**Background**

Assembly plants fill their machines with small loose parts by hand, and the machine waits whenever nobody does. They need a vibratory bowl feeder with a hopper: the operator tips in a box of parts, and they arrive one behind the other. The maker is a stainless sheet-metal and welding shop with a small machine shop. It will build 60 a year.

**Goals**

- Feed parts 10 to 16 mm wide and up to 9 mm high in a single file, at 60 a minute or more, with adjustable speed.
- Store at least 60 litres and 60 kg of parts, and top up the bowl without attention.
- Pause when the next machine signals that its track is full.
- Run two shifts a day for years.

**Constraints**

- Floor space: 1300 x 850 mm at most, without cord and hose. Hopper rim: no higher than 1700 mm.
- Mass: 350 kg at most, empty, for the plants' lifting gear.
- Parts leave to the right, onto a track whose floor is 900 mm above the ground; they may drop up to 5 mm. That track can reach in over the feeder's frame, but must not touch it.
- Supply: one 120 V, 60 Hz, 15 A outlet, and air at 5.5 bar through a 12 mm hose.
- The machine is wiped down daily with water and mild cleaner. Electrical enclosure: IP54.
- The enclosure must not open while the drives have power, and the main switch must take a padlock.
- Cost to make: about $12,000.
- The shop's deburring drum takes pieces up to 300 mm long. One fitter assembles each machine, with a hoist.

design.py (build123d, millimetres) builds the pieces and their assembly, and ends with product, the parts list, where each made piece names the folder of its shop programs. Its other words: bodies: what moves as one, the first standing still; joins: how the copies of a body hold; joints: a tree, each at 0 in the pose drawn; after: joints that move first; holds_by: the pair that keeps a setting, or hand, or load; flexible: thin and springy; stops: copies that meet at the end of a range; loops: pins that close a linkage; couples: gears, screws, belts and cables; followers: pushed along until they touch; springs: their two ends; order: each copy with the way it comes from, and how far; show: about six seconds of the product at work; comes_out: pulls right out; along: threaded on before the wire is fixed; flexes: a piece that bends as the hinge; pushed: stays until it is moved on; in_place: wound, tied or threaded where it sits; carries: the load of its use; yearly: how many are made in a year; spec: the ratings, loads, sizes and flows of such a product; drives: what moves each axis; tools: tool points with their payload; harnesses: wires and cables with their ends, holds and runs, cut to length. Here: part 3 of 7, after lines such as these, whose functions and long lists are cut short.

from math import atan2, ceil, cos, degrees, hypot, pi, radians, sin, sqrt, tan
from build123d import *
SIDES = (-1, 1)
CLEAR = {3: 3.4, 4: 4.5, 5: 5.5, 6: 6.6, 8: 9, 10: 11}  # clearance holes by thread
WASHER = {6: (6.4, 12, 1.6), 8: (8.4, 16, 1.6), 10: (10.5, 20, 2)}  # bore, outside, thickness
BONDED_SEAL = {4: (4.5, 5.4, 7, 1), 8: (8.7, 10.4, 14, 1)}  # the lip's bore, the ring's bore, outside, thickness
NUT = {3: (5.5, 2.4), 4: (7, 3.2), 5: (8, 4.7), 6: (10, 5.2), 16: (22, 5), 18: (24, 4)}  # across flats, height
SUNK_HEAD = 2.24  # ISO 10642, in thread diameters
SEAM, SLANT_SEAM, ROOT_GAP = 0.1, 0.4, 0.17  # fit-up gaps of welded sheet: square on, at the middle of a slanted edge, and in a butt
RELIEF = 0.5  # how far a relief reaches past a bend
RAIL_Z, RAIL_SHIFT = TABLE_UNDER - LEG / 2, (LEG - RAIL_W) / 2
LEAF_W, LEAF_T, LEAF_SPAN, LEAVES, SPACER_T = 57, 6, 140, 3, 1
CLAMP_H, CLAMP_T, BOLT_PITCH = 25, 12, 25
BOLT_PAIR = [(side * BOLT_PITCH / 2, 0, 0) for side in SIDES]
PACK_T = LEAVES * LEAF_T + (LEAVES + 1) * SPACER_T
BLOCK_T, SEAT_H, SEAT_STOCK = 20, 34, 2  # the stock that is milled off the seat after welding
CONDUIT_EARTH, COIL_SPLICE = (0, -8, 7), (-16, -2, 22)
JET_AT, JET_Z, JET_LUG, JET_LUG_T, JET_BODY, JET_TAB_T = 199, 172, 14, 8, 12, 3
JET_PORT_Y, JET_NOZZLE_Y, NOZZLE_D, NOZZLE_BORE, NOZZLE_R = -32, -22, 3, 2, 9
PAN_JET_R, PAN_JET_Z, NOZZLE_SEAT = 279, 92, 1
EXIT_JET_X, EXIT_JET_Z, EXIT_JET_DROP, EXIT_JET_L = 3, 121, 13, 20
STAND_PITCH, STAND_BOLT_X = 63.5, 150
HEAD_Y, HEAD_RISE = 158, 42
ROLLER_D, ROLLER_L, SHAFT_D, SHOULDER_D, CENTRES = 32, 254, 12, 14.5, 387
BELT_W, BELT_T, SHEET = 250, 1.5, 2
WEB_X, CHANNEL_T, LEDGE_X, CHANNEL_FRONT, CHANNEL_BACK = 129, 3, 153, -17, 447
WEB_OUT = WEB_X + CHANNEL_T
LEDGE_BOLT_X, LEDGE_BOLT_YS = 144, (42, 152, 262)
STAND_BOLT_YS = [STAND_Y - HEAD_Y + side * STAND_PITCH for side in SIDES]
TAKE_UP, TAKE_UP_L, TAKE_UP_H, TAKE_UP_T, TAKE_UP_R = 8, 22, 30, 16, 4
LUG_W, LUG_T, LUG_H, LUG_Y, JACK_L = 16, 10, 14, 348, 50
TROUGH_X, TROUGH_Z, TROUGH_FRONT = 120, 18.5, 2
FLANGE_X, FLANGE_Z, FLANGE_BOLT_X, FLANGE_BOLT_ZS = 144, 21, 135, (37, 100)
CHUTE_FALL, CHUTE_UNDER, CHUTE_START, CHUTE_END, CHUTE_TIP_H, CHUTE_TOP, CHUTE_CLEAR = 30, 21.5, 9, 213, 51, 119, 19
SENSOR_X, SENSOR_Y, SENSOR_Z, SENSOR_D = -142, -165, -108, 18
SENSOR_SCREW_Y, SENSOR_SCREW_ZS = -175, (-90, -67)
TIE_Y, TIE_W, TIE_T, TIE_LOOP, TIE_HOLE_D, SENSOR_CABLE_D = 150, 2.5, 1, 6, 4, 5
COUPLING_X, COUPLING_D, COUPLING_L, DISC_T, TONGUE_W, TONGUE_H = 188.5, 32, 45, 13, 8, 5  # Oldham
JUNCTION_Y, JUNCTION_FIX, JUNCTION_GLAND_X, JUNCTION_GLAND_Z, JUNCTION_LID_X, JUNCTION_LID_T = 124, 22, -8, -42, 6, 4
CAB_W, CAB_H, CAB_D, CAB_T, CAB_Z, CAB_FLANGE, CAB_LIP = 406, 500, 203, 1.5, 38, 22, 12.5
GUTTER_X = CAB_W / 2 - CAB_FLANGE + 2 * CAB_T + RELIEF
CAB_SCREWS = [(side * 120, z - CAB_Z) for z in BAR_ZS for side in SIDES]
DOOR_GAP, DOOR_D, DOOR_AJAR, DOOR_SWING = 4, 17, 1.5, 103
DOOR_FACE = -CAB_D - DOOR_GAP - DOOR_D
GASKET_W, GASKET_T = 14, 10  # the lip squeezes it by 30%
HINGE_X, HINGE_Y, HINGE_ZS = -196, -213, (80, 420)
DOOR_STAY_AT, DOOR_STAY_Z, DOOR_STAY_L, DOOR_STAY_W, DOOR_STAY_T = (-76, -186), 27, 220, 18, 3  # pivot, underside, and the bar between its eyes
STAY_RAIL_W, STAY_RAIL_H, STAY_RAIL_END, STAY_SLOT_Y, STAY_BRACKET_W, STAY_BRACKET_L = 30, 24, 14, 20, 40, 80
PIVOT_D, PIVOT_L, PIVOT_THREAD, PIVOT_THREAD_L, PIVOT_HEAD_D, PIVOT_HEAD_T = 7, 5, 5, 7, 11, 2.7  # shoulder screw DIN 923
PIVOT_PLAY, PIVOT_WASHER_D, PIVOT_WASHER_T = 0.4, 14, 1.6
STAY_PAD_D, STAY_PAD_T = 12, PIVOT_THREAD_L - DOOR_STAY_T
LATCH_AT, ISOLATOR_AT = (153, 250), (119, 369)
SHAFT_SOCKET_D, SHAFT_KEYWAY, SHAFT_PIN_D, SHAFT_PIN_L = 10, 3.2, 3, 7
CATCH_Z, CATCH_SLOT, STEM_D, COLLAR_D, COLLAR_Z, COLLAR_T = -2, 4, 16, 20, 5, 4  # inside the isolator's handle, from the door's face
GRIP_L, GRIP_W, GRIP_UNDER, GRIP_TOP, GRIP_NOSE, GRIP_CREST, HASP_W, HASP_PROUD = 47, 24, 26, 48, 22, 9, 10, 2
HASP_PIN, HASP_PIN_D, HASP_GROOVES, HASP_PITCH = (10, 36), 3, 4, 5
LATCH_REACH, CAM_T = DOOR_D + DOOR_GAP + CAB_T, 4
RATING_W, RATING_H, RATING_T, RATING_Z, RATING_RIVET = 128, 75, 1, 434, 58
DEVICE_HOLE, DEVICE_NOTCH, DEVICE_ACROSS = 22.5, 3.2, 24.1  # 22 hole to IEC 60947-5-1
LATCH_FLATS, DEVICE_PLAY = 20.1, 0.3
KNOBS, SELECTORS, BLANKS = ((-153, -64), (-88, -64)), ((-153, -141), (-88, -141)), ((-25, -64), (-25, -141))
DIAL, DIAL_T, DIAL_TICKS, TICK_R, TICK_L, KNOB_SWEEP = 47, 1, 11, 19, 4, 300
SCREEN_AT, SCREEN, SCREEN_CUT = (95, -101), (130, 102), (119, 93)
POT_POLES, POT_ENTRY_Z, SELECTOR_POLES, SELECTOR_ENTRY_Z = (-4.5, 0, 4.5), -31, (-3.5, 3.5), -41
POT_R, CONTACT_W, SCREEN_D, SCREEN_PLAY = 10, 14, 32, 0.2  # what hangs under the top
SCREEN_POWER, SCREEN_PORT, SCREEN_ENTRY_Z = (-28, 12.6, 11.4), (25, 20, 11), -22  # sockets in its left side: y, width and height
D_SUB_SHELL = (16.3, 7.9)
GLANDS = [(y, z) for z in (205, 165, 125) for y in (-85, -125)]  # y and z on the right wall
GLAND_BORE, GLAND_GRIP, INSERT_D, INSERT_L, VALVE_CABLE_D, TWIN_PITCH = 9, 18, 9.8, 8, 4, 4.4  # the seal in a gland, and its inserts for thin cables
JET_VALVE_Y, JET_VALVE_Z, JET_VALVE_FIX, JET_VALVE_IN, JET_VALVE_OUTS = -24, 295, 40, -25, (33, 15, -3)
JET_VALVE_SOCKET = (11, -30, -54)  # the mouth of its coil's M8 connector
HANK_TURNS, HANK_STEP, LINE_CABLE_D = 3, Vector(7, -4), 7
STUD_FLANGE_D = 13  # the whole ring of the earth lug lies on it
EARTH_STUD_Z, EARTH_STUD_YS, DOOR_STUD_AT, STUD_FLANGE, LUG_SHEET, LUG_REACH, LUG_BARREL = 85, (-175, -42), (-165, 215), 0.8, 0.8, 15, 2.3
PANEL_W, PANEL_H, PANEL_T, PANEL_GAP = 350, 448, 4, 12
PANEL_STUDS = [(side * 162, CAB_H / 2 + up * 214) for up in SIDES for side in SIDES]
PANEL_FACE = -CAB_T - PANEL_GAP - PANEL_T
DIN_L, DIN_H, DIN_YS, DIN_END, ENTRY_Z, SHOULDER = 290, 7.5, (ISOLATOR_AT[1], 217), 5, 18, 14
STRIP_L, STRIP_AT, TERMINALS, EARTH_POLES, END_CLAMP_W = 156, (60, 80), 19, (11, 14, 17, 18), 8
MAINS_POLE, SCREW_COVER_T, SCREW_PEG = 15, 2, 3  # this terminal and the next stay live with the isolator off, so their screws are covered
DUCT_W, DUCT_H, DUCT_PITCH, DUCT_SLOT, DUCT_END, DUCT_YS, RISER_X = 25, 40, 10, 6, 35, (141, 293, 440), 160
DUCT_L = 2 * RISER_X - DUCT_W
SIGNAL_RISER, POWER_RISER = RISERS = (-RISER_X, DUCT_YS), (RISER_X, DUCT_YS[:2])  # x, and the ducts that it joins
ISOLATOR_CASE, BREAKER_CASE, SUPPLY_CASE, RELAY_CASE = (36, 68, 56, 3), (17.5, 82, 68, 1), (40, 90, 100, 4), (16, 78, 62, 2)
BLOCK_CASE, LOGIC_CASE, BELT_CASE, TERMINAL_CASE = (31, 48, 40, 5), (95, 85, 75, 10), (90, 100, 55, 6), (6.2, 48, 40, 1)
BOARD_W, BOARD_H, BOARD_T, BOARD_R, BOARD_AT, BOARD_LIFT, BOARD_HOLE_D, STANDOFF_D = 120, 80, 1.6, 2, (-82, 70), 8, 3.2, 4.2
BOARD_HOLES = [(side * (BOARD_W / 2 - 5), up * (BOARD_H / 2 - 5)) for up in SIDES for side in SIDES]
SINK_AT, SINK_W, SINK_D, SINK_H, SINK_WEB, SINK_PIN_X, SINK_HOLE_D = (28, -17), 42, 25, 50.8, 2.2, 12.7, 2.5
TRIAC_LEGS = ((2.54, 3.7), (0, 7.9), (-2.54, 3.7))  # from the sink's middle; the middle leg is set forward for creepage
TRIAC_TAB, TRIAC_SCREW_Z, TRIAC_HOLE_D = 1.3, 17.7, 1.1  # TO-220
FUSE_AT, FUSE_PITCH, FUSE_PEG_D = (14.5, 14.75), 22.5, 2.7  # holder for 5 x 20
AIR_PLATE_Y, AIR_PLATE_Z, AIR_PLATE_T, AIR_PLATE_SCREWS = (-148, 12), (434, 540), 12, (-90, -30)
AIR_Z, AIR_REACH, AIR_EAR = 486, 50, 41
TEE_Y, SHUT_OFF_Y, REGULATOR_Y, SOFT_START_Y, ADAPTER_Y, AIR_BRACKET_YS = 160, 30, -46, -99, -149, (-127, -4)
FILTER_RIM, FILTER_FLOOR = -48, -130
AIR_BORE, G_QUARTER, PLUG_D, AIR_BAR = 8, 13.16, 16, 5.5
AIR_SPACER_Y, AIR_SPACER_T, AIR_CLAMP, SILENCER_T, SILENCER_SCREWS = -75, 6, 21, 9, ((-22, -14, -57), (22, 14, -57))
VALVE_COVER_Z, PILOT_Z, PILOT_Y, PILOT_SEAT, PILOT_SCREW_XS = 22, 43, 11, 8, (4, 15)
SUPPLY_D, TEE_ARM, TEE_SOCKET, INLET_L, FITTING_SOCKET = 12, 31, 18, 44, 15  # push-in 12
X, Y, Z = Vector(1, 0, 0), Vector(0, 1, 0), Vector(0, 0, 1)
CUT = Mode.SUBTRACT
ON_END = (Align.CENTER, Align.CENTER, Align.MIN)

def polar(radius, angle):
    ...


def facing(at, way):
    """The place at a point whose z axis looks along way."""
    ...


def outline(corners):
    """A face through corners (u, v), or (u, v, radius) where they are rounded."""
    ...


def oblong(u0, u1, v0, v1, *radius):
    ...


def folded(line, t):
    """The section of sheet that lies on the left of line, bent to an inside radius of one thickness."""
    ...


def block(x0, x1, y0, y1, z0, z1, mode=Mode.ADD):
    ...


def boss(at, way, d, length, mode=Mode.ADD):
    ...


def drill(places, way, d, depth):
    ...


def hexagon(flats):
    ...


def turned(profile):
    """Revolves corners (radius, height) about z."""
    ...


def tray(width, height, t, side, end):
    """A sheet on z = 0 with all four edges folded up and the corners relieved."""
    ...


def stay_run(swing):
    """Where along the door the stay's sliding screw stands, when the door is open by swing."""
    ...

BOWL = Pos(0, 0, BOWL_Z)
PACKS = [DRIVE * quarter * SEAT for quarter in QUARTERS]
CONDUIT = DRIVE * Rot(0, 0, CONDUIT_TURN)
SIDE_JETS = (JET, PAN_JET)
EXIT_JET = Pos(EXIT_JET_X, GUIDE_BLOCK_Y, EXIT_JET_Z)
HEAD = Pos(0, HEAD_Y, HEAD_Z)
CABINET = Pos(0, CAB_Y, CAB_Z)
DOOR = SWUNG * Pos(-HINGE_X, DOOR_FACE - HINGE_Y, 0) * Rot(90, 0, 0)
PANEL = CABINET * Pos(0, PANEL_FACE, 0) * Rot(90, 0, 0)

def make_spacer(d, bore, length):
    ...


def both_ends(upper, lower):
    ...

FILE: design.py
def make_chute():
    # The floor's plane: y up from the floor, z down the slope, about the drive roller's axis
    fall = Plane((0, 0, 0), x_dir=X, z_dir=(0, -cos(radians(CHUTE_FALL)), -sin(radians(CHUTE_FALL))))
    inside, bend = TROUGH_X - SHEET, TROUGH_FRONT - 2 * SHEET

    def on_side(along, height):
        point = fall.from_local_coords((0, height - CHUTE_UNDER, along))
        return point.Y, point.Z
    side_view = [on_side(CHUTE_START, -1), on_side(CHUTE_END, -1), on_side(CHUTE_END, CHUTE_TIP_H), (bend - 6, CHUTE_TOP), (bend - 1, CHUTE_TOP), (bend - 1, 0), on_side(CHUTE_START, 12)]
    with BuildPart() as part:
        extrude(fall.offset(-CHUTE_TOP) * folded([(-TROUGH_X, CHUTE_TOP), (-TROUGH_X, -CHUTE_UNDER), (TROUGH_X, -CHUTE_UNDER), (TROUGH_X, CHUTE_TOP)], SHEET), CHUTE_TOP + CHUTE_END + 1)
        extrude(Plane.YZ * outline(side_view), FLANGE_X, both=True, mode=Mode.INTERSECT)
        drill([(-FLANGE_X, 0, 0)], X, 2 * CHUTE_CLEAR, 2 * FLANGE_X)
        for side in SIDES:
            line = [(side * FLANGE_X, TROUGH_FRONT), (side * inside, TROUGH_FRONT), (side * inside, bend - 2)]
            extrude(Plane.XY.offset(FLANGE_Z) * folded(line[::side], SHEET), CHUTE_TOP - FLANGE_Z)
        drill([(side * FLANGE_BOLT_X, TROUGH_FRONT, z) for side in SIDES for z in FLANGE_BOLT_ZS], -Y, CLEAR[6], SHEET)
        drill([(-TROUGH_X, SENSOR_SCREW_Y, z) for z in SENSOR_SCREW_ZS], X, CLEAR[5], SHEET)
    return part.part


def make_sensor_bracket():
    """sensor bracket for an M18 sensor; the origin is the middle of its hole, underneath."""
    wall, screws, top = -TROUGH_X - SENSOR_X, SENSOR_SCREW_Y - SENSOR_Y, SENSOR_SCREW_ZS[1] - SENSOR_Z + 7
    with BuildPart() as part:
        extrude(Plane.XZ * folded([(-17, 0), (wall, 0), (wall, top)], SHEET), 18, both=True)
        extrude(Plane.YZ * outline([(screws + 8, top), (18, 10), (18, top)]), wall, mode=CUT)
        drill([(0, 0, 0)], Z, SENSOR_D + 0.5, SHEET)
        drill([(wall, screws, z - SENSOR_Z) for z in SENSOR_SCREW_ZS], -X, CLEAR[5], SHEET)
    return part.part


def make_level_sensor():
    r = SENSOR_D / 2
    with BuildPart() as part:
        turned([(0, -24), (r - 0.5, -24), (r, -23.5), (r, 12), (r - 1, 12), (r - 1, 31), (6, 33), (6, 42), (0, 42)])
    return part.part


def make_sensor_plug():
    """Right-angle M12 cord plug; its cable leaves toward +y."""
    with BuildPart() as part:
        turned([(6, 0), (7.5, 0), (7.5, 11), (6.5, 12), (6.5, 26, 4), (0, 26), (0, 8), (6, 8)])
        boss((0, 0, 20), Y, 10, 26)
    return part.part


def make_cable_tie():
    """Round the edge of the left channel's flange and the sensor's cable, which runs along y under it."""
    half, low, high = TIE_LOOP / 2, -SENSOR_CABLE_D / 2, SENSOR_CABLE_D / 2 + CHANNEL_T
    with BuildPart() as part:
        extrude(Plane.XZ * oblong(-half - TIE_T, half + TIE_T, low - TIE_T, high + TIE_T, 1.5 * TIE_T), TIE_W / 2, both=True)
        block(half, half + 4.5, -TIE_W, TIE_W, low - TIE_T, 0.5)
        extrude(Plane.XZ * outline([(-half, low, 2), (half, low, 2), (half, high), (-half, high)]), TIE_W, both=True, mode=CUT)
    return part.part


# ---------------------------------------------------------------- cabinet

def make_cabinet_shell():
    """Back and sides; each side ends in a rain gutter with a lip for the gasket."""
    w, lip = CAB_W / 2, CAB_W / 2 - CAB_FLANGE + CAB_T
    with BuildPart() as part:
        extrude(folded([(GUTTER_X, -CAB_D), (w, -CAB_D), (w, 0), (-w, 0), (-w, -CAB_D), (-GUTTER_X, -CAB_D)], CAB_T), CAB_H)
        for side in SIDES:
            line = [(side * lip, -CAB_D - CAB_LIP), (side * lip, -CAB_D), (side * (GUTTER_X + 2), -CAB_D)]
            extrude(Plane.XY.offset(w - lip) * folded(line[::side], CAB_T), CAB_H - 2 * (w - lip))
        drill([(x, 0, z) for x, z in CAB_SCREWS], -Y, CLEAR[8], CAB_T)
        drill([(x, 0, z) for x, z in PANEL_STUDS], -Y, 6, CAB_T)
        drill([(w, y, z) for y, z in GLANDS], -X, 16.2, CAB_T)
        drill([(w, JET_VALVE_Y, JET_VALVE_Z + side * JET_VALVE_FIX) for side in SIDES], -X, CLEAR[4], CAB_T)
    return part.part


def cabinet_end():
    """Top or bottom, with its outer face on z = 0; it butts on the shell all round, so that the welds shut the corners."""
    w, drop = CAB_W / 2 - CAB_T - SEAM, CAB_T - CAB_FLANGE
    extrude(oblong(-w, w, CAB_T + SEAM - CAB_D, -CAB_T - SEAM, CAB_T), -CAB_T)
    block(-GUTTER_X - CAB_T, GUTTER_X + CAB_T, -CAB_D, 2 * CAB_T + RELIEF - CAB_D, -CAB_T, 0, CUT)
    extrude(Plane.YZ * folded([(-CAB_D / 2, 0), (-CAB_D, 0), (-CAB_D, drop), (-CAB_D - CAB_LIP, drop)], CAB_T), GUTTER_X - SEAM, both=True)
    for side in SIDES:  # the lip ends between those of the shell
        block(side * (CAB_W / 2 - CAB_FLANGE - SEAM), side * GUTTER_X, -CAB_D - 2 * CAB_LIP, -CAB_D / 2, -2 * CAB_FLANGE, drop + CAB_T + RELIEF, CUT)


def make_cabinet_bottom():
    with BuildPart() as part:
        cabinet_end()
    return part.part


def device_hole():
    """22 hole, with the notch that keeps a device from turning."""
    with BuildSketch() as face:
        Circle(DEVICE_HOLE / 2)
        Rectangle(DEVICE_NOTCH, DEVICE_ACROSS - DEVICE_HOLE / 2, align=(Align.CENTER, Align.MIN))
    return face.sketch


def make_cabinet_top():
    with BuildPart() as part:
        cabinet_end()
        for at in (*KNOBS, *SELECTORS, *BLANKS):
            extrude(Pos(at) * device_hole(), -CAB_T, mode=CUT)
        with BuildSketch():
            with Locations(SCREEN_AT):
                RectangleRounded(*SCREEN_CUT, 1)
        extrude(amount=-CAB_T, mode=CUT)
    return part.part


def make_door():
    """Lies on its face, seen from inside, about its middle."""
    latch, isolator = (Pos(-x, z - CAB_H / 2) for x, z in (LATCH_AT, ISOLATOR_AT))
    with BuildPart() as part:
        tray(CAB_W, CAB_H, CAB_T, DOOR_D, DOOR_D)
        with BuildSketch(Plane.XY.offset(DOOR_D)):  # above the bends the flanges run on to close the corners
            with GridLocations(CAB_W - CAB_T, 0, 2, 1):
                Rectangle(CAB_T, CAB_H - 2 * (CAB_T + SEAM))
            with GridLocations(0, CAB_H - CAB_T, 1, 2):
                Rectangle(CAB_W - 2 * (CAB_T + SEAM), CAB_T)
        extrude(amount=2 * CAB_T + RELIEF - DOOR_D)
        extrude(isolator * device_hole(), CAB_T, mode=CUT)
        with BuildSketch(latch):
            Circle(DEVICE_HOLE / 2)
            Rectangle(LATCH_FLATS, 2 * DEVICE_HOLE, mode=Mode.INTERSECT)
        extrude(amount=CAB_T, mode=CUT)
        drill([(side * RATING_RIVET, RATING_Z - CAB_H / 2, 0) for side in SIDES], Z, 3.1, CAB_T)
    return part.part


def make_door_gasket():
    width, height = CAB_W - 2 * CAB_FLANGE + CAB_T, CAB_H - 2 * CAB_FLANGE + CAB_T
    with BuildPart() as part:
        with BuildSketch():
            RectangleRounded(width + GASKET_W, height + GASKET_W, 6)
            RectangleRounded(width - GASKET_W, height - GASKET_W, 2, mode=CUT)
        extrude(amount=GASKET_T)
    return part.part


def make_rating_plate():
    with BuildPart() as part:
        with BuildSketch():
            RectangleRounded(RATING_W, RATING_H, 4)
        extrude(amount=RATING_T)
        drill([(side * RATING_RIVET, 0, 0) for side in SIDES], Z, 3.1, RATING_T)
    return part.part


def make_hinge_pin_leaf():
    """The half on the gutter's lip, about the pin."""
    lip = CAB_FLANGE - CAB_T - CAB_W / 2 - HINGE_X
    with BuildPart() as part:
        boss((0, 0, -22), Z, 8, 22)
        block(0, lip, 0.5, 3.5, -22, -1)
        block(lip - 3, lip, 0.5, 8, -22, -1)
        boss((0, 0, 0), Z, 4, 19)
    return part.part


def make_hinge_door_leaf():
    with BuildPart() as part:
        boss((0, 0, 0), Z, 8, 20)
        block(-3, 4, DOOR_FACE + CAB_T - HINGE_Y, 0, 0, 20)
        drill([(0, 0, 0)], Z, 4.1, 20)
    return part.part


def make_stay_bracket():  # stands on the cabinet's bottom, with its end on the gutter; the origin is the pivot's seat
    half, floor, gutter = STAY_BRACKET_W / 2, CAB_T + PIVOT_WASHER_T - DOOR_STAY_Z, DOOR_STAY_AT[1] + CAB_D - CAB_T
    with BuildPart() as part:
        extrude(Plane.XZ.offset(gutter) * folded([(half, floor), (half, 0), (-half, 0), (-half, floor)], DOOR_STAY_T), -STAY_BRACKET_L)
        chamfer(part.edges().filter_by(Axis.X).group_by(Axis.Z)[0].group_by(Axis.Y)[0], CAB_T)
        Hole(PIVOT_THREAD / 2)
    return part.part


def make_stay_rail():  # lies on the door at y = 0; the end of its slot stops the door before the hinges bind
    opened = stay_run(DOOR_SWING)
    run = round(stay_run(0) - opened + PIVOT_D / 2)
    with BuildPart() as part:
        extrude(Plane.YZ.offset(opened - STAY_RAIL_END) * folded([(0, STAY_RAIL_H), (0, 0), (STAY_RAIL_W, 0)], DOOR_STAY_T), run + 2 * STAY_RAIL_END)
        fillet(part.edges().filter_by(Axis.Z).group_by(Axis.Y)[-1], DOOR_STAY_T)
        with BuildSketch():
            with Locations((opened + (run + PIVOT_PLAY) / 2, STAY_SLOT_Y)):
                SlotCenterToCenter(run, PIVOT_D + PIVOT_PLAY)
        extrude(amount=DOOR_STAY_T, mode=CUT)
    return part.part


def make_door_stay():  # turns on one shoulder screw, and is tapped for the other
    with BuildPart() as part:
        with BuildSketch():
            with Locations((DOOR_STAY_L / 2, 0)):
                SlotCenterToCenter(DOOR_STAY_L, DOOR_STAY_W)
        extrude(amount=DOOR_STAY_T)
        drill([(0, 0, 0)], Z, PIVOT_D + PIVOT_PLAY, DOOR_STAY_T)
        drill([(DOOR_STAY_L, 0, 0)], Z, PIVOT_THREAD, DOOR_STAY_T)
    return part.part


def make_stay_pad():  # welded under bracket and stay, and tapped with them
    return make_spacer(STAY_PAD_D, PIVOT_THREAD, STAY_PAD_T)


def make_shoulder_screw():  # its shoulder stands on z = 0
    r, head, top = PIVOT_D / 2, PIVOT_HEAD_D / 2, PIVOT_L + PIVOT_HEAD_T
    with BuildPart() as part:
        shank(PIVOT_THREAD, PIVOT_THREAD_L)
        turned([(0, 0), (r, 0), (r, PIVOT_L), (head, PIVOT_L), (head, top, 0.5), (0, top)])
        block(-head, head, -0.6, 0.6, top - PIVOT_HEAD_T / 2, top, CUT)
    return part.part


def panel_barrel(length):
    """The threaded M22 neck of a panel device, below z = 0."""
    boss((0, 0, 0), -Z, 22, length)


def panel_lug(panel):
    """Lies in the notch of a 22 hole."""
    half = (DEVICE_NOTCH - DEVICE_PLAY) / 2
    block(-half, half, 0, DEVICE_ACROSS - DEVICE_HOLE / 2 - DEVICE_PLAY, DEVICE_PLAY - panel, 0)


def make_ring_nut():
    with BuildPart() as part:
        extrude(hexagon(27), 5)
        boss((0, 0, 0), Z, 29.5, 5, Mode.INTERSECT)
        Hole(11)
    return part.part


def make_latch_housing():
    with BuildPart() as part:
        turned([(0, 0), (14, 0), (14, 2), (11, 5), (0, 5)])
        panel_barrel(18)
        for side in SIDES:
            block(side * (LATCH_FLATS - DEVICE_PLAY) / 2, side * DEVICE_HOLE, -DEVICE_HOLE, DEVICE_HOLE, -18, 0, CUT)
        Hole(7.05)
    return part.part


def make_latch_insert():
    with BuildPart() as part:
        boss((0, 0, 5), -Z, 14, 5 + LATCH_REACH)
        boss((0, 0, -18), -Z, 18, LATCH_REACH - 18)
        block(-4, 4, -4, 4, 0.2 - LATCH_REACH - CAM_T, -LATCH_REACH)
        block(-1, 1, -7, 7, 2, 5, CUT)
        drill([(0, 0, -LATCH_REACH - CAM_T)], Z, 6, 14)
    return part.part


def make_latch_cam():
    """A quarter turn puts it behind the gutter."""
    with BuildPart() as part:
        extrude(oblong(-9.5, 9.5, -40, 10, 6), -CAM_T)
        block(-4, 4, -4, 4, -CAM_T, 0, CUT)
    return part.part


def make_isolator_bezel():
    """The shaft's pin passes the slot in its neck only when the isolator is off; else the neck catches it and holds the door shut."""
    with BuildPart() as part:
        turned([(0, 0), (33, 0), (32, 16, 3), (0, 16)])
        panel_barrel(10)
        panel_lug(CAB_T)
        boss((0, 0, CATCH_Z), Z, STEM_D + SEAM, 16 - CATCH_Z, CUT)
        boss((0, 0, COLLAR_Z), Z, COLLAR_D + SEAM, COLLAR_T, CUT)
        with Locations(facing((0, 0, -10), -Z)):
            CounterSinkHole(SHAFT_SOCKET_D / 2, STEM_D / 2, counter_sink_angle=90)
        block(0, SHAFT_PIN_L + 1, -CATCH_SLOT / 2, CATCH_SLOT / 2, -10, CATCH_Z, CUT)
    return part.part


def make_isolator_handle():
    hasp = make_isolator_hasp()
    with BuildPart() as part:
        turned([(0, CATCH_Z + SEAM), (STEM_D / 2, CATCH_Z + SEAM), (STEM_D / 2, 16), (26, 16), (21, 34, 4), (0, 34)])
        boss((0, 0, COLLAR_Z), Z, COLLAR_D, COLLAR_T)
        extrude(Plane.YZ * outline([(GRIP_NOSE, GRIP_UNDER), (GRIP_CREST, GRIP_TOP, 8), (-GRIP_L, GRIP_TOP, 8), (-GRIP_L, GRIP_UNDER, 6)]), GRIP_W / 2, both=True)
        add(hasp, mode=CUT)
        for side in SIDES:  # the sunk ends of the hasp's pin
            drill([(side * GRIP_W / 2, *HASP_PIN)], -side * X, HASP_PIN_D, HASP_PROUD)
        boss((0, 0, CATCH_Z), Z, SHAFT_SOCKET_D, 10, CUT)  # socket and keyway for the shaft's tip
        block(0, SHAFT_PIN_L + 1, -SHAFT_KEYWAY / 2, SHAFT_KEYWAY / 2, CATCH_Z, SHAFT_PIN_D, CUT)
    return part.part


def make_isolator_hasp():
    """The padlock hasp that folds out of the handle."""
    top, seat, tail = GRIP_TOP + HASP_PROUD, GRIP_UNDER + 2 * HASP_PROUD, HASP_PROUD - GRIP_L
    with BuildPart() as part:
        extrude(Plane.YZ * outline([(GRIP_NOSE, seat), (GRIP_CREST + 1, top, 8), (tail, top, 6), (tail, seat)]), HASP_W / 2, both=True)
        drill([(-HASP_W / 2, (1 - k) * HASP_PITCH, top) for k in range(HASP_GROOVES)], X, 1.5, HASP_W)
    return part.part


def make_dial():
    with BuildPart() as part:
        with BuildSketch():
            RectangleRounded(DIAL, DIAL, 1.5)
        extrude(amount=DIAL_T)
        extrude(device_hole(), DIAL_T, mode=CUT)
        with BuildSketch(Plane.XY.offset(DIAL_T)):
            with PolarLocations(TICK_R, DIAL_TICKS, 90 - KNOB_SWEEP / 2, KNOB_SWEEP, endpoint=True):
                Rectangle(TICK_L, 0.2)
        extrude(amount=-0.3, mode=CUT)
    return part.part


def make_potentiometer():
    with BuildPart() as part:
        turned([(0, 0), (15, 0), (14.5, 9, 1.5), (0, 9)])
        panel_barrel(14)
        panel_lug(DIAL_T + CAB_T)
        boss((0, 0, -14), -Z, 2 * POT_R, 24)
        drill([(x, POT_R, POT_ENTRY_Z) for x in POT_POLES], -Y, 3, 6)
        drill([(0, 0, 9)], -Z, 6.1, 16)
    return part.part


def make_speed_knob():
    with BuildPart() as part:
        turned([(0, -7), (3, -7), (3, 9), (11, 9), (9, 27, 2), (0, 27)])
        drill([(*polar(11.5, 30 + 60 * k + 30), 12) for k in range(6)], Z, 5, 16)
        block(-0.6, 0.6, 2, 10, 26.4, 27, CUT)
    return part.part


def make_selector_switch():
    with BuildPart() as part:
        turned([(0, 0), (15, 0), (14.5, 9, 1.5), (0, 9)])
        extrude(oblong(-14, 14, 0, 30, 2), 2)
        panel_barrel(14)
        panel_lug(CAB_T)
        block(-CONTACT_W / 2, CONTACT_W / 2, -CONTACT_W / 2, CONTACT_W / 2, -46, -14)
        drill([(x, CONTACT_W / 2, SELECTOR_ENTRY_Z) for x in SELECTOR_POLES], -Y, 3, 5)
        drill([(0, 0, 9)], -Z, 10.1, 16)
    return part.part


def make_selector_knob():
    with BuildPart() as part:
        turned([(0, -7), (5, -7), (5, 9), (13, 9), (12.5, 12), (0, 12)])
        extrude(Plane.XY.offset(12) * oblong(-4, 4, -14, 14, 2), 14)
        block(-0.6, 0.6, 2, 13, 25.4, 26, CUT)
    return part.part


def make_blanking_plug():
    with BuildPart() as part:
        turned([(0, 0), (17.5, 0), (17.5, 3, 2.5), (0, 3)])
        panel_barrel(12)
    return part.part


def make_touch_screen():
    (width, depth), (cut_w, cut_d) = SCREEN, SCREEN_CUT
    with BuildPart() as part:
        extrude(oblong(-width / 2, width / 2, -depth / 2, depth / 2, 3), 6)
        extrude(oblong(SCREEN_PLAY - cut_w / 2, cut_w / 2 - SCREEN_PLAY, SCREEN_PLAY - cut_d / 2, cut_d / 2 - SCREEN_PLAY, 2), -SCREEN_D)
        extrude(Plane.XY.offset(5) * oblong(2 - width / 2, width / 2 - 2, 2 - depth / 2, depth / 2 - 2, 2), 1, mode=CUT)
        for side in SIDES:
            block(side * (cut_w / 2 - 5), side * cut_w / 2, -6, 6, -16, -12, CUT)
        for y, across, high in (SCREEN_POWER, SCREEN_PORT):  # header for a pluggable terminal 3.81, and D-sub 9
            block(-cut_w / 2, 7 - cut_w / 2, y - across / 2, y + across / 2, SCREEN_ENTRY_Z - high / 2, SCREEN_ENTRY_Z + high / 2, CUT)
        with BuildSketch(Plane.YZ.offset(SCREEN_PLAY - cut_w / 2)):  # the D-sub's shell
            with Locations((SCREEN_PORT[0], SCREEN_ENTRY_Z)):
                Trapezoid(*D_SUB_SHELL, 80, rotation=180)
        extrude(amount=7)
    return part.part


def make_screen_clip():
    """Sits in a slot of the screen's case; its screw bears under the cabinet top"""
    with BuildPart() as part:
        block(-5, 12, -6, 6, -16, -12)
        boss((7, 0, -CAB_T), -Z, 4, 20)
        boss((7, 0, -21), -Z, 7, 3)
    return part.part


def make_screen_glass():
    width, depth = SCREEN
    with BuildPart() as part:
        extrude(Plane.XY.offset(5) * oblong(2 - width / 2, width / 2 - 2, 2 - depth / 2, depth / 2 - 2, 2), 1)
        block(-48, 48, -24, 31, 5.7, 6, CUT)
    return part.part


RAIL_SCREWS = [(x + side * (length / 2 - DIN_END), y) for length, x, y in [(DIN_L, 0, y) for y in DIN_YS] + [(STRIP_L, *STRIP_AT)] for side in SIDES]
DUCT_SCREWS = [(side * (DUCT_L / 2 - DUCT_END), y) for y in DUCT_YS for side in SIDES] + [(x, y) for x, ys in RISERS for y in (ys[0] - DUCT_W / 2 + DUCT_END, ys[-1] + DUCT_W / 2 - DUCT_END)]
BOARD_SCREWS = [(BOARD_AT[0] + x, BOARD_AT[1] + y) for x, y in BOARD_HOLES]


def make_back_panel():
    with BuildPart() as part:
        extrude(oblong(-PANEL_W / 2, PANEL_W / 2, (CAB_H - PANEL_H) / 2, (CAB_H + PANEL_H) / 2, 5), -PANEL_T)
        drill([(x, y, 0) for x, y in PANEL_STUDS], -Z, CLEAR[6], PANEL_T)
        drill([(x, y, 0) for x, y in RAIL_SCREWS + DUCT_SCREWS], -Z, 4, PANEL_T)
        drill([(x, y, 0) for x, y in BOARD_SCREWS], -Z, STANDOFF_D, PANEL_T)
    return part.part


def even_section(half):
    """A section across x from the corners (y, z) of its half."""
    return Plane.YZ * outline(half + [(-y, z) for y, z in half[::-1]])


def make_din_rail(length):  # DIN rail 35 x 7.5
    with BuildPart() as part:
        extrude(even_section([(13.5, 0), (13.5, DIN_H - 1), (17.5, DIN_H - 1), (17.5, DIN_H), (12.5, DIN_H), (12.5, 1)]), length / 2, both=True)
        drill([(side * (length / 2 - DIN_END), 0, 0) for side in SIDES], Z, CLEAR[4], 1)
    return part.part


def slotted_duct(length):
    """Lies along x; its fingers end in a bead for the cover."""
    w, h = DUCT_W / 2, DUCT_H
    extrude(even_section([(w, 0), (w, h - 4), (w - 1.5, h - 3), (w - 1.5, h - 1.5), (w - 1, h - 1.2), (w - 1.5, h), (w - 2.5, h), (w - 2.5, h - 3.5), (w - 1, h - 4.5), (w - 1, 1)]), length / 2, both=True)
    with Locations((0, 0, 10)), GridLocations(DUCT_PITCH, 0, int(length / DUCT_PITCH), 1):
        Box(DUCT_SLOT, DUCT_W, DUCT_H, align=ON_END, mode=CUT)
    drill([(side * (length / 2 - DUCT_END), 0, 0) for side in SIDES], Z, CLEAR[4], 1)


def make_wire_duct():
    with BuildPart() as part:
        slotted_duct(DUCT_L)
    return part.part


def riser_length(riser):
    _, ys = riser
    return ys[-1] - ys[0] + DUCT_W


def make_riser(riser):  # an upright duct, with its fingers broken out where the level ducts meet it
    _, ys = riser
    with BuildPart() as part:
        slotted_duct(riser_length(riser))
        with Locations(*[((ys[0] + ys[-1]) / 2 - y, DUCT_W / 2, 10) for y in ys]):
            Box(DUCT_W + 1, DUCT_W / 2, DUCT_H, align=ON_END, mode=CUT)
    return part.part


def make_duct_cover(length):
    w = DUCT_W / 2
    with BuildPart() as part:
        extrude(even_section([(w, 1), (w, -2.8), (w - 1, -2.8), (w - 1.5, -2), (w - 1.5, -1.5), (w - 1, -1.2), (w - 1, 0)]), length / 2, both=True)
    return part.part


def rail_case(width, height, depth):
    """A housing with two shoulders, that clips over a DIN rail's face at z = 0."""
    h, shoulder = height / 2, depth - SHOULDER
    extrude(even_section([(17.5, 0), (17.5, -1), (16.9, -1), (17.5, -3), (h, -3), (h, shoulder), (h - SHOULDER, shoulder), (h - SHOULDER, depth)]), width / 2, both=True)


def pole_x(case, pole):
    width, _, _, poles = case
    return (pole + 0.5) * width / poles - width / 2


def rail_device(case):
    """Each pole has a wire entry above and below, and a screw in each shoulder."""
    width, height, depth, poles = case
    xs = [pole_x(case, pole) for pole in range(poles)]
    rail_case(width, height, depth)
    for side in SIDES:
        drill([(x, side * (height - SHOULDER) / 2, depth - SHOULDER) for x in xs], -Z, 4, 4)
        drill([(x, side * height / 2, ENTRY_Z) for x in xs], -side * Y, 3.5, 5)


def make_rail_device(case):
    with BuildPart() as part:
        rail_device(case)
    return part.part


def screw_cover(width, poles):
    """Lies on a shoulder of a rail device, with a tight peg in the well of each screw."""
    half = SHOULDER / 2 - SEAM
    with BuildPart() as part:
        extrude(oblong(-width / 2, width / 2, -half, half, 1), SCREW_COVER_T)
        for pole in range(poles):
            boss((pole_x((width, 0, 0, poles), pole), 0, 0), -Z, 4, SCREW_PEG)
    return part.part


def make_terminal_cover():
    return screw_cover(2 * TERMINAL_CASE[0], 2)


def make_isolator_cover():
    return screw_cover(ISOLATOR_CASE[0], ISOLATOR_CASE[3])


def make_end_clamp():
    with BuildPart() as part:
        rail_case(END_CLAMP_W, 44, 30)
        drill([(0, 0, 30)], -Z, 5, 8)
    return part.part


def make_breaker():
    depth = BREAKER_CASE[2]
    with BuildPart() as part:
        rail_device(BREAKER_CASE)
        block(-5, 5, 2, 8, depth, depth + 9)
    return part.part


def make_isolator_switch():
    with BuildPart() as part:
        rail_device(ISOLATOR_CASE)
        drill([(0, 0, ISOLATOR_CASE[2])], -Z, 12.1, 16)
    return part.part


def make_isolator_shaft():  # its pin enters the handle one way round only
    depth, door = ISOLATOR_CASE[2], PANEL_FACE - DIN_H - DOOR_FACE
    with BuildPart() as part:
        boss((0, 0, depth - 16), Z, 12, 22)
        block(-3, 3, -3, 3, depth + 6, door + 4)
        boss((0, 0, door), X, SHAFT_PIN_D, SHAFT_PIN_L)
    return part.part


def make_controller_board():  # triac phase control for the two coils
    with BuildPart() as part:
        with BuildSketch():
            RectangleRounded(BOARD_W, BOARD_H, BOARD_R)
        extrude(amount=BOARD_T)
        drill([(x, y, 0) for x, y in BOARD_HOLES], Z, BOARD_HOLE_D, BOARD_T)
        drill([(*FUSE_AT, 0)], Z, FUSE_PEG_D, BOARD_T)
        with Locations(SINK_AT):
            drill([(side * SINK_PIN_X, 0, 0) for side in SIDES], Z, SINK_HOLE_D, BOARD_T)
            drill([(x, y, 0) for x, y in TRIAC_LEGS], Z, TRIAC_HOLE_D, BOARD_T)
    return part.part


def make_heat_sink():
    with BuildPart() as part:
        with BuildSketch():
            Rectangle(2 * SINK_PIN_X, SINK_WEB)
            for side in SIDES:
                with Locations(Rot(0, 0, 90 - 90 * side) * Pos(SINK_PIN_X, 0)):
                    with Locations((-3.4, 0)):
                        Rectangle(1.6, SINK_D)
                    Circle(3.4)
                    with PolarLocations(8, 6, -80, 160, endpoint=True):
                        Rectangle(12, 1.2)
            Rectangle(SINK_W, SINK_D, mode=Mode.INTERSECT)
        extrude(amount=SINK_H)
        for side in SIDES:
            boss((side * SINK_PIN_X, 0, 0), -Z, SINK_HOLE_D - 0.2, 4)
        drill([(0, -SINK_WEB / 2, TRIAC_SCREW_Z)], Y, CLEAR[3], SINK_WEB)
    return part.part


def make_triac():  # lies on the sink's web
    back, (_, row) = SINK_WEB / 2, TRIAC_LEGS[0]
    with BuildPart() as part:
        block(-5.1, 5.1, back, back + 4.5, 5, 14)
        block(-5.1, 5.1, back, back + TRIAC_TAB, 14, TRIAC_SCREW_Z + 2.8)
        drill([(0, back, TRIAC_SCREW_Z)], Y, 3.8, TRIAC_TAB)
        for x, y in TRIAC_LEGS:
            block(x - 0.4, x + 0.4, row - 0.25, row + 0.25, 2.5, 5)
            block(x - 0.4, x + 0.4, row - 0.25, y + 0.25, 2.5, 3)
            block(x - 0.4, x + 0.4, y - 0.25, y + 0.25, -3.5, 2.5)
    return part.part


def make_earth_stud():
    with BuildPart() as part:
        turned([(0, 0), (STUD_FLANGE_D / 2, 0), (STUD_FLANGE_D / 2, STUD_FLANGE), (3, STUD_FLANGE), (3, 11.4), (2.4, 12), (0, 12)])
    return part.part

def make_ring_terminal(d):  # its barrel points to +x
    with BuildPart() as part:
        Cylinder(d / 2 + 2, LUG_SHEET, align=ON_END)
        block(0, LUG_REACH - 6, -1.5, 1.5, 0, LUG_SHEET)
        boss((LUG_REACH, 0, LUG_BARREL), -X, 2 * LUG_BARREL, 7)
        drill([(0, 0, 0)], Z, d + 0.3, LUG_SHEET)
        drill([(LUG_REACH, 0, LUG_BARREL)], -X, 2.8, 6)
    return part.part


def make_gland():
    with BuildPart() as part:
        turned([(0, -8), (8, -8), (8, 5.5), (10.6, 5.5), (10.6, 19), (7.6, 25), (0, 25)])
        extrude(hexagon(19), 3.5)
        Hole(GLAND_BORE / 2)
    return part.part


def make_gland_insert(d, cables=1):  # seals and grips cables that are too thin for the gland
    with BuildPart() as part:
        Cylinder(INSERT_D / 2, INSERT_L)
        with GridLocations(0, TWIN_PITCH, 1, cables):
            Hole(d / 2)
    return part.part


def make_line_plug():
    """Multi-pole plug to the next machine; it hangs from its cable at z = 0."""
    with BuildPart() as part:
        turned([(0, 0), (5, 0), (8, -8), (8, -22), (9.5, -22), (9.5, -58, 2), (0, -58)])
    return part.part


def make_hank_tie():
    """Round the turns and the tail of the line cable, which lie side by side along x."""
    span, inside = HANK_TURNS * HANK_STEP.length, LINE_CABLE_D
    with BuildPart() as part:
        with BuildSketch():
            SlotCenterToCenter(span, inside + 2 * TIE_T)
            SlotCenterToCenter(span, inside, mode=CUT)
        extrude(amount=TIE_W / 2, both=True)
        block(-TIE_W, TIE_W, -inside / 2, -inside / 2 - 4.5, -TIE_W, TIE_W)
    return part.part


def make_mains_plug():
    with BuildPart() as part:
        turned([(0, 0), (8, 0), (18, 22), (18, 55, 2), (0, 55)])
        for side in SIDES:
            block(side * 5.6, side * 7.1, -6, 0.4, 55, 71)
        boss((0, 9, 55), Z, 4.8, 20)
    return part.part


# ---------------------------------------------------------------- air

def make_air_plate():
    with BuildPart() as part:
        extrude(Plane.YZ * oblong(*AIR_PLATE_Y, *[z - AIR_Z for z in AIR_PLATE_Z], 3), AIR_PLATE_T)
        drill([(0, y, RAIL_Z - AIR_Z) for y in AIR_PLATE_SCREWS], X, CLEAR[8], AIR_PLATE_T)
        drill([(0, y, side * AIR_EAR) for y in AIR_BRACKET_YS for side in SIDES], X, 6, AIR_PLATE_T)
    return part.part


def air_passage():
    drill([(0, -60, 0)], Y, AIR_BORE, 120)


def module_clamp(thickness):
    """Wedges two modules together when its screw, in front, is tightened."""
    extrude(Plane.XZ * oblong(-AIR_CLAMP, AIR_CLAMP, -AIR_CLAMP, AIR_CLAMP, 4), thickness / 2, both=True)
    boss((-AIR_CLAMP, 0, 0), -X, min(thickness - 1, 9), 2)
    boss((-AIR_CLAMP - 2, 0, 0), -X, min(thickness + 1, 9), 7)
    extrude(Plane.YZ.offset(-AIR_CLAMP - 9) * hexagon(4), 4, mode=CUT)
    air_passage()


def make_air_bracket():
    with BuildPart() as part:
        module_clamp(14)
        block(AIR_CLAMP, AIR_REACH, -4, 4, -AIR_CLAMP, AIR_CLAMP)
        extrude(Plane.YZ.offset(AIR_REACH - 5) * oblong(-10, 10, -AIR_EAR - 10, AIR_EAR + 10, 6), 5)
        drill([(AIR_REACH, 0, side * AIR_EAR) for side in SIDES], -X, CLEAR[6], 5)
    return part.part


def make_air_spacer():
    with BuildPart() as part:
        module_clamp(AIR_SPACER_T)
    return part.part


def make_shut_off_valve():
    with BuildPart() as part:
        extrude(Plane.XZ * oblong(-20, 20, -18, 18, 6), 27, both=True)
        boss((0, 0, -18), -Z, 32, 10)
        boss((0, 0, -28), -Z, 20, 16)
        drill([(0, 0, 18)], -Z, PLUG_D + 0.04, 28)
        air_passage()
        drill([(0, 27, 0)], -Y, G_QUARTER, 12.5)
    return part.part


def make_shut_off_knob():
    ears = Plane.XY.offset(AIR_CLAMP + 1)
    with BuildPart() as part:
        turned([(0, -10), (PLUG_D / 2, -10), (PLUG_D / 2, 18), (21, 18), (21, 26), (19.5, 26), (19, 66, 2), (0, 66)])
        extrude(ears * oblong(-8, 8, -30, 32, 6), 4)
        extrude(ears * oblong(-29, 29, -9, 9, 6), 4)
        extrude(Plane.YZ * outline([(-18, 44), (-27, 56), (-27, 62), (-18, 62)]), 4, both=True)
        drill([(0, 26, AIR_CLAMP), (-24, 0, AIR_CLAMP)], Z, 5, 5)
        air_passage()  # a quarter turn shuts it
    return part.part


def make_filter_regulator():
    with BuildPart() as part:
        extrude(Plane.XY.offset(-34) * oblong(-26, 26, -26, 26, 8), 66)
        extrude(Plane.XZ.offset(-35) * oblong(-18, 18, -18, 18, 4), 61)
        boss((0, 0, 32), Z, 40, 18)
        boss((0, 0, FILTER_RIM), Z, 52, 14)
        extrude(Plane.YZ.offset(-30) * oblong(-14, 14, -14, 14, 3), 4)
        drill([(0, 0, 50)], -Z, 12.1, 12)
        air_passage()
    return part.part


def make_regulator_knob():
    with BuildPart() as part:
        turned([(0, 38), (6, 38), (6, 50), (20, 50), (19.5, 87, 2), (0, 87)])
        with PolarLocations(18.5, 8):
            block(0, 3, -10, 10, 55, 87, CUT)
    return part.part


def make_filter_bowl():
    with BuildPart() as part:
        turned([(25, FILTER_RIM), (24, FILTER_FLOOR, 14), (7, FILTER_FLOOR), (7, FILTER_FLOOR - 10), (0, FILTER_FLOOR - 10), (0, FILTER_FLOOR + 3), (21, FILTER_FLOOR + 3, 11), (22, FILTER_RIM)])
    return part.part


def make_filter_element():
    """Hangs in the bowl, with the baffle that keeps the water below it."""
    with BuildPart() as part:
        turned([(0, FILTER_RIM), (13, FILTER_RIM), (13, -92), (19, -97), (19, -100), (4, -100), (4, -108, 1), (0, -108)])
    return part.part


def make_soft_start_valve():
    with BuildPart() as part:
        extrude(Plane.XY.offset(-57) * oblong(-29, 29, -21, 21, 2), 57 + VALVE_COVER_Z)
        for side in SIDES:
            block(-29, -AIR_CLAMP, side * 15, side * 21, -12, 12, CUT)
        drill(SILENCER_SCREWS, Z, 4, 10)
        air_passage()
    return part.part


def make_soft_start_cover():
    """Its two screws lie in pockets at opposite corners."""
    with BuildPart() as part:
        extrude(Plane.XY.offset(VALVE_COVER_Z) * oblong(-29, 29, -21, 21, 2), 36 - VALVE_COVER_Z)
        block(-24, 29, -12, 21, 36, PILOT_Z)
        with Locations(*[(side * 25, side * 17, 28) for side in SIDES]):
            drill([(0, 0, 0)], Z, 11, PILOT_Z)
            boss((0, 0, 0), Z, 6, 2.5)
            block(-3, 3, -0.4, 0.4, 1.5, 2.5, CUT)
        drill([(x, PILOT_Y, PILOT_Z) for x in PILOT_SCREW_XS], -Z, 3, 10)
    return part.part


def make_pilot_solenoid():
    """Stands on the soft-start valve's cover, with its connector toward -x."""
    with BuildPart() as part:
        block(-20, 20, -6, 6, 0, 21)
        block(-36, 0, -9, 10, 0, 9)
        block(-36, -24, -9, 10, -7, 0)
        drill([(x, 0, 0) for x in PILOT_SCREW_XS], Z, CLEAR[3], PILOT_SEAT)
        drill([(x, 0, PILOT_SEAT) for x in PILOT_SCREW_XS], Z, 6, 21)
    return part.part


def make_exhaust_silencer():
    with BuildPart() as part:
        extrude(Plane.XY.offset(-57) * oblong(-29, 29, -21, 21, 2), -SILENCER_T)
        boss((8, -6, -66), -Z, 24, 18)
        boss((8, -6, -84), -Z, 30, 5)
        boss((8, -6, -89), -Z, 19, 10)
        drill(SILENCER_SCREWS, -Z, CLEAR[4], SILENCER_T)
    return part.part


def make_outlet_adapter():
    with BuildPart() as part:
        Box(30, 30, 36)
        chamfer(part.edges().filter_by(Axis.Y), 5)
        air_passage()
        drill([(0, -15, 0)], Y, G_QUARTER, 12.5)
    return part.part


def release_collar(way, tube, mouth):
    boss(way * (mouth - 3), way, tube + 2, 1)
    boss(way * (mouth - 2), way, tube + 6, 2)


def make_push_in_fitting(tube, length):
    """G1/4 male to push-in."""
    with BuildPart() as part:
        boss((0, 0, 0), -Z, G_QUARTER, 9)
        extrude(hexagon(19), 9)
        boss((0, 0, 9), Z, tube + 6, length - 12)
        release_collar(Z, tube, length)
        Hole(AIR_BORE / 2)
        drill([(0, 0, length)], -Z, tube, FITTING_SOCKET)
    return part.part


def make_supply_tee():
    """Push-in 12 at both ends of the upright run and on the branch, which points to -y; a mounting eye lies in the upper crotch."""
    with BuildPart() as part:
        end = [(9, 11), (11, 13), (11, TEE_ARM - 3), (0, TEE_ARM - 3)]
        turned(both_ends(end, end))
        boss((0, 0, 0), -Y, 17, 14)
        boss((0, -14, 0), -Y, 22, TEE_ARM - 17)
        boss((-9, -12, 12), X, 8, 18)
        drill([(-9, -12, 12)], X, 4.2, 18)
        Hole(AIR_BORE / 2)
        drill([(0, 0, 0)], -Y, AIR_BORE - 1, TEE_ARM)
        for way in (Z, -Z, -Y):
            release_collar(way, SUPPLY_D, TEE_ARM)
            drill([way * TEE_ARM], -way, SUPPLY_D, TEE_SOCKET)
    return part.part


def make_tee_plug():
    with BuildPart() as part:
        turned([(0, -18), (6, -18), (6, 2), (3.5, 4), (3.5, 20), (8, 20), (8, 24, 1), (0, 24)])
    return part.part


def make_jet_valve():
    """Solenoid valve with a flow control for each jet, on a wall at x = 0; its ports look toward +x."""
    ports = (JET_VALVE_IN, *JET_VALVE_OUTS)
    with BuildPart() as part:
        extrude(Plane.YZ * oblong(-14, 14, -50, 50, 3), 22)
        block(0, 22, -44, -14, -46, -22)
        boss(JET_VALVE_SOCKET, Z, 8, 8)
        drill([JET_VALVE_SOCKET], Z, 5.6, 7)
        for z in ports:
            boss((22, 0, z), X, 14, 12)
        for z in JET_VALVE_OUTS:
            boss((11, -14, z), -Y, 10, 18)
        drill([(34, 0, JET_VALVE_IN)], -X, 10, 14)
        drill([(34, 0, z) for z in JET_VALVE_OUTS], -X, 6, 14)
        drill([(34, 0, z) for z in ports], -X, 4, 22)
        drill([(14, 0, min(ports))], Z, 4, max(ports) - min(ports))
        drill([(0, 0, side * JET_VALVE_FIX) for side in SIDES], X, 4, 9)
    return part.part


# ---------------------------------------------------------------- standard parts

def shank(d, length):
    turned([(0, 0), (d / 2, 0), (d / 2, 0.1 * d - length), (0.4 * d, -length), (0, -length)])


def make_socket_screw(d, length):
    head, key = {3: (5.5, 2.5), 4: (7, 3), 5: (8.5, 4), 6: (10, 5), 8: (13, 6), 10: (16, 8)}[d]
    with BuildPart() as part:
        shank(d, length)
        turned([(0, 0), (head / 2, 0), (head / 2, 0.9 * d), (head / 2 - 0.1 * d, d), (0, d)])
        extrude(Plane.XY.offset(d) * hexagon(key), -0.55 * d, mode=CUT)
    return part.part


def make_button_screw(d, length):
    head, key = {3: (5.7, 2), 4: (7.6, 2.5), 5: (9.5, 3), 6: (10.5, 4)}[d]
    with BuildPart() as part:
        shank(d, length)
        turned([(0, 0), (head / 2, 0), (head / 2, 0.08 * d), (0.33 * head, 0.55 * d, 0.4 * d), (0, 0.55 * d)])
        extrude(Plane.XY.offset(0.55 * d) * hexagon(key), -0.35 * d, mode=CUT)
    return part.part


def make_countersunk_screw(d, length):
    with BuildPart() as part:
        shank(d, length)
        turned([(0, 0), (SUNK_HEAD * d / 2, 0), (0, -SUNK_HEAD * d / 2)])
        extrude(hexagon(2 * d / 3), -0.45 * d, mode=CUT)
    return part.part


def make_hex_bolt(d, length):
    with BuildPart() as part:
        shank(d, length)
        extrude(hexagon(NUT[d][0]), 2 * d / 3)
    return part.part


def make_set_screw(d, length):
    with BuildPart() as part:
        shank(d, length)
        extrude(hexagon(d / 2), -0.39 * length, mode=CUT)
    return part.part


def make_stud(d, length):
    with BuildPart() as part:
        Cylinder(d / 2, length, align=ON_END)
        chamfer(part.edges().sort_by(Axis.Z)[-1], 0.1 * d)
    return part.part


def make_nut(d):
    flats, height = NUT[d]
    with BuildPart() as part:
        extrude(hexagon(flats), height)
        Hole(d / 2)
    return part.part


def make_lock_nut(d, height):
    """With a nylon insert."""
    flats, body = NUT[d]
    with BuildPart() as part:
        extrude(hexagon(flats), body)
        turned([(0, body), (flats / 2 - 0.2, body), (flats / 2 - 0.2, height, 0.5), (0, height)])
        Hole(d / 2)
    return part.part


def make_wing_nut():
    wing = [(4, 2.8), (15, 13.8, 1), (10.2, 15.6, 1), (4, 7.8)]
    with BuildPart() as part:
        Cone(6, 4.8, 7.8, align=ON_END)
        for side in SIDES:
            extrude(Plane.XZ * outline([(side * x, *rest) for x, *rest in wing]), 1.2, both=True)
        Hole(3)
    return part.part


def make_washer(d):
    bore, outside, thickness = WASHER[d]
    return make_spacer(outside, bore, thickness)


def make_seal_ring(d):
    _, bore, outside, thickness = BONDED_SEAL[d]
    return make_spacer(outside, bore, thickness)


def make_seal_lip(d):  # as it is squeezed under the screw's head
    bore, outside, _, thickness = BONDED_SEAL[d]
    return make_spacer(outside, bore, thickness)


def make_rivet(d, grip):
    rim, height = 0.875 * d, 0.6 * d
    ball = (rim ** 2 + height ** 2) / (2 * height)
    with BuildPart() as part:
        with BuildSketch(Plane.XZ):
            with BuildLine():
                RadiusArc((0, height), (rim, 0), ball)
                Polyline((rim, 0), (d / 2, 0), (d / 2, -grip), (rim, -grip))
                RadiusArc((rim, -grip), (0, -grip - height), ball)
                Line((0, -grip - height), (0, height))
            make_face()
        revolve(axis=Axis.Z)
    return part.part


def make_inner_ring(bearing):
    bore, ring, _, width = bearing
    return make_spacer(ring, bore, width)


def make_outer_ring(bearing):
    _, ring, outside, width = bearing
    with BuildPart() as part:
        Cylinder(outside / 2, width, align=ON_END)
        chamfer(part.edges().filter_by(GeomType.CIRCLE), 0.3)
        Hole(ring / 2 + 0.05)
    return part.part


# ---------------------------------------------------------------- assembly

def on_rail(device):
    return PANEL * Pos(*device[:2], DIN_H)


def on_shoulder(device, side):
    """The middle of a device's upper or lower shoulder."""
    _, height, depth, _ = device[2]
    return on_rail(device) * Pos(0, side * (height - SHOULDER) / 2, depth - SHOULDER)


def upright(riser):
    """The place of a riser, with its windows toward the middle."""
    x, ys = riser
    return PANEL * Pos(x, (ys[0] + ys[-1]) / 2) * Rot(0, 0, 90 if x > 0 else -90)


ALONG_X, FLIP = Rot(0, 90, 0), Rot(180, 0, 0)
LOWER_BOLTS = [pack * Pos(at) * Pos(0, 0, BLOCK_T) for pack in PACKS for at in BOLT_PAIR]
UPPER_BOLTS = [pack * Pos(at) * Pos(0, LEAF_SPAN, -PACK_T - CLAMP_T) * FLIP for pack in PACKS for at in BOLT_PAIR]
COUPLING_HUBS = [HEAD * Pos(COUPLING_X, 0, 0) * Rot(0, 90 * side, 0) for side in SIDES]
BOARD = PANEL * Pos(*BOARD_AT, BOARD_LIFT)
SINK = BOARD * Pos(*SINK_AT, BOARD_T)
# Earth studs on the left wall, the right wall and the door: z along the stud, x downward
EARTH_STUDS = [*[CABINET * Plane((side * (CAB_W / 2 - CAB_T), y, EARTH_STUD_Z), x_dir=-Z, z_dir=-side * X).location for side, y in zip(SIDES, EARTH_STUD_YS)],
               DOOR * Plane((*DOOR_STUD_AT, -CAB_T), x_dir=-Y, z_dir=-Z).location]
DRIVE_EARTH = CONDUIT * Pos(CONDUIT_EARTH)
LEDGE_BOLTS = [(side * LEDGE_BOLT_X, y) for side in SIDES for y in LEDGE_BOLT_YS]
STAND_BOLTS = [(side * STAND_BOLT_X, y) for side in SIDES for y in STAND_BOLT_YS]
CHUTE_BOLTS = [(side * FLANGE_BOLT_X, z) for side in SIDES for z in FLANGE_BOLT_ZS]
LUG_X = WEB_OUT + LUG_W / 2
JACK_Y = CENTRES - TAKE_UP_L / 2 - JACK_L
SELECTOR_ELBOW, PAN_ELBOW = (BOWL * jet * Plane((JET_BODY / 2, JET_PORT_Y, 0), x_dir=socket, z_dir=-Y).location for jet, socket in zip(SIDE_JETS, ((1, 0, -1), -Z)))
DISCHARGE_ELBOW = BOWL * EXIT_JET * Plane((EXIT_JET_L / 2, -JET_BODY / 2, -EXIT_JET_DROP), x_dir=Z, z_dir=X).location
SELECTOR_SEAT, PAN_SEAT = (BOWL * jet * Pos(JET_BODY / 2, JET_NOZZLE_Y, -NOZZLE_SEAT) * turn for jet, turn in zip(SIDE_JETS, (FLIP, Rot(0, 180, 0))))
DISCHARGE_SEAT = BOWL * EXIT_JET * Plane((-4, -JET_BODY / 2, -EXIT_JET_DROP), x_dir=-Z, z_dir=-X).location
JET_VALVE = CABINET * Pos(CAB_W / 2, JET_VALVE_Y, JET_VALVE_Z)
JUNCTION = HEAD * Pos(STAND_BOLT_X + 8, JUNCTION_Y, -HEAD_RISE)
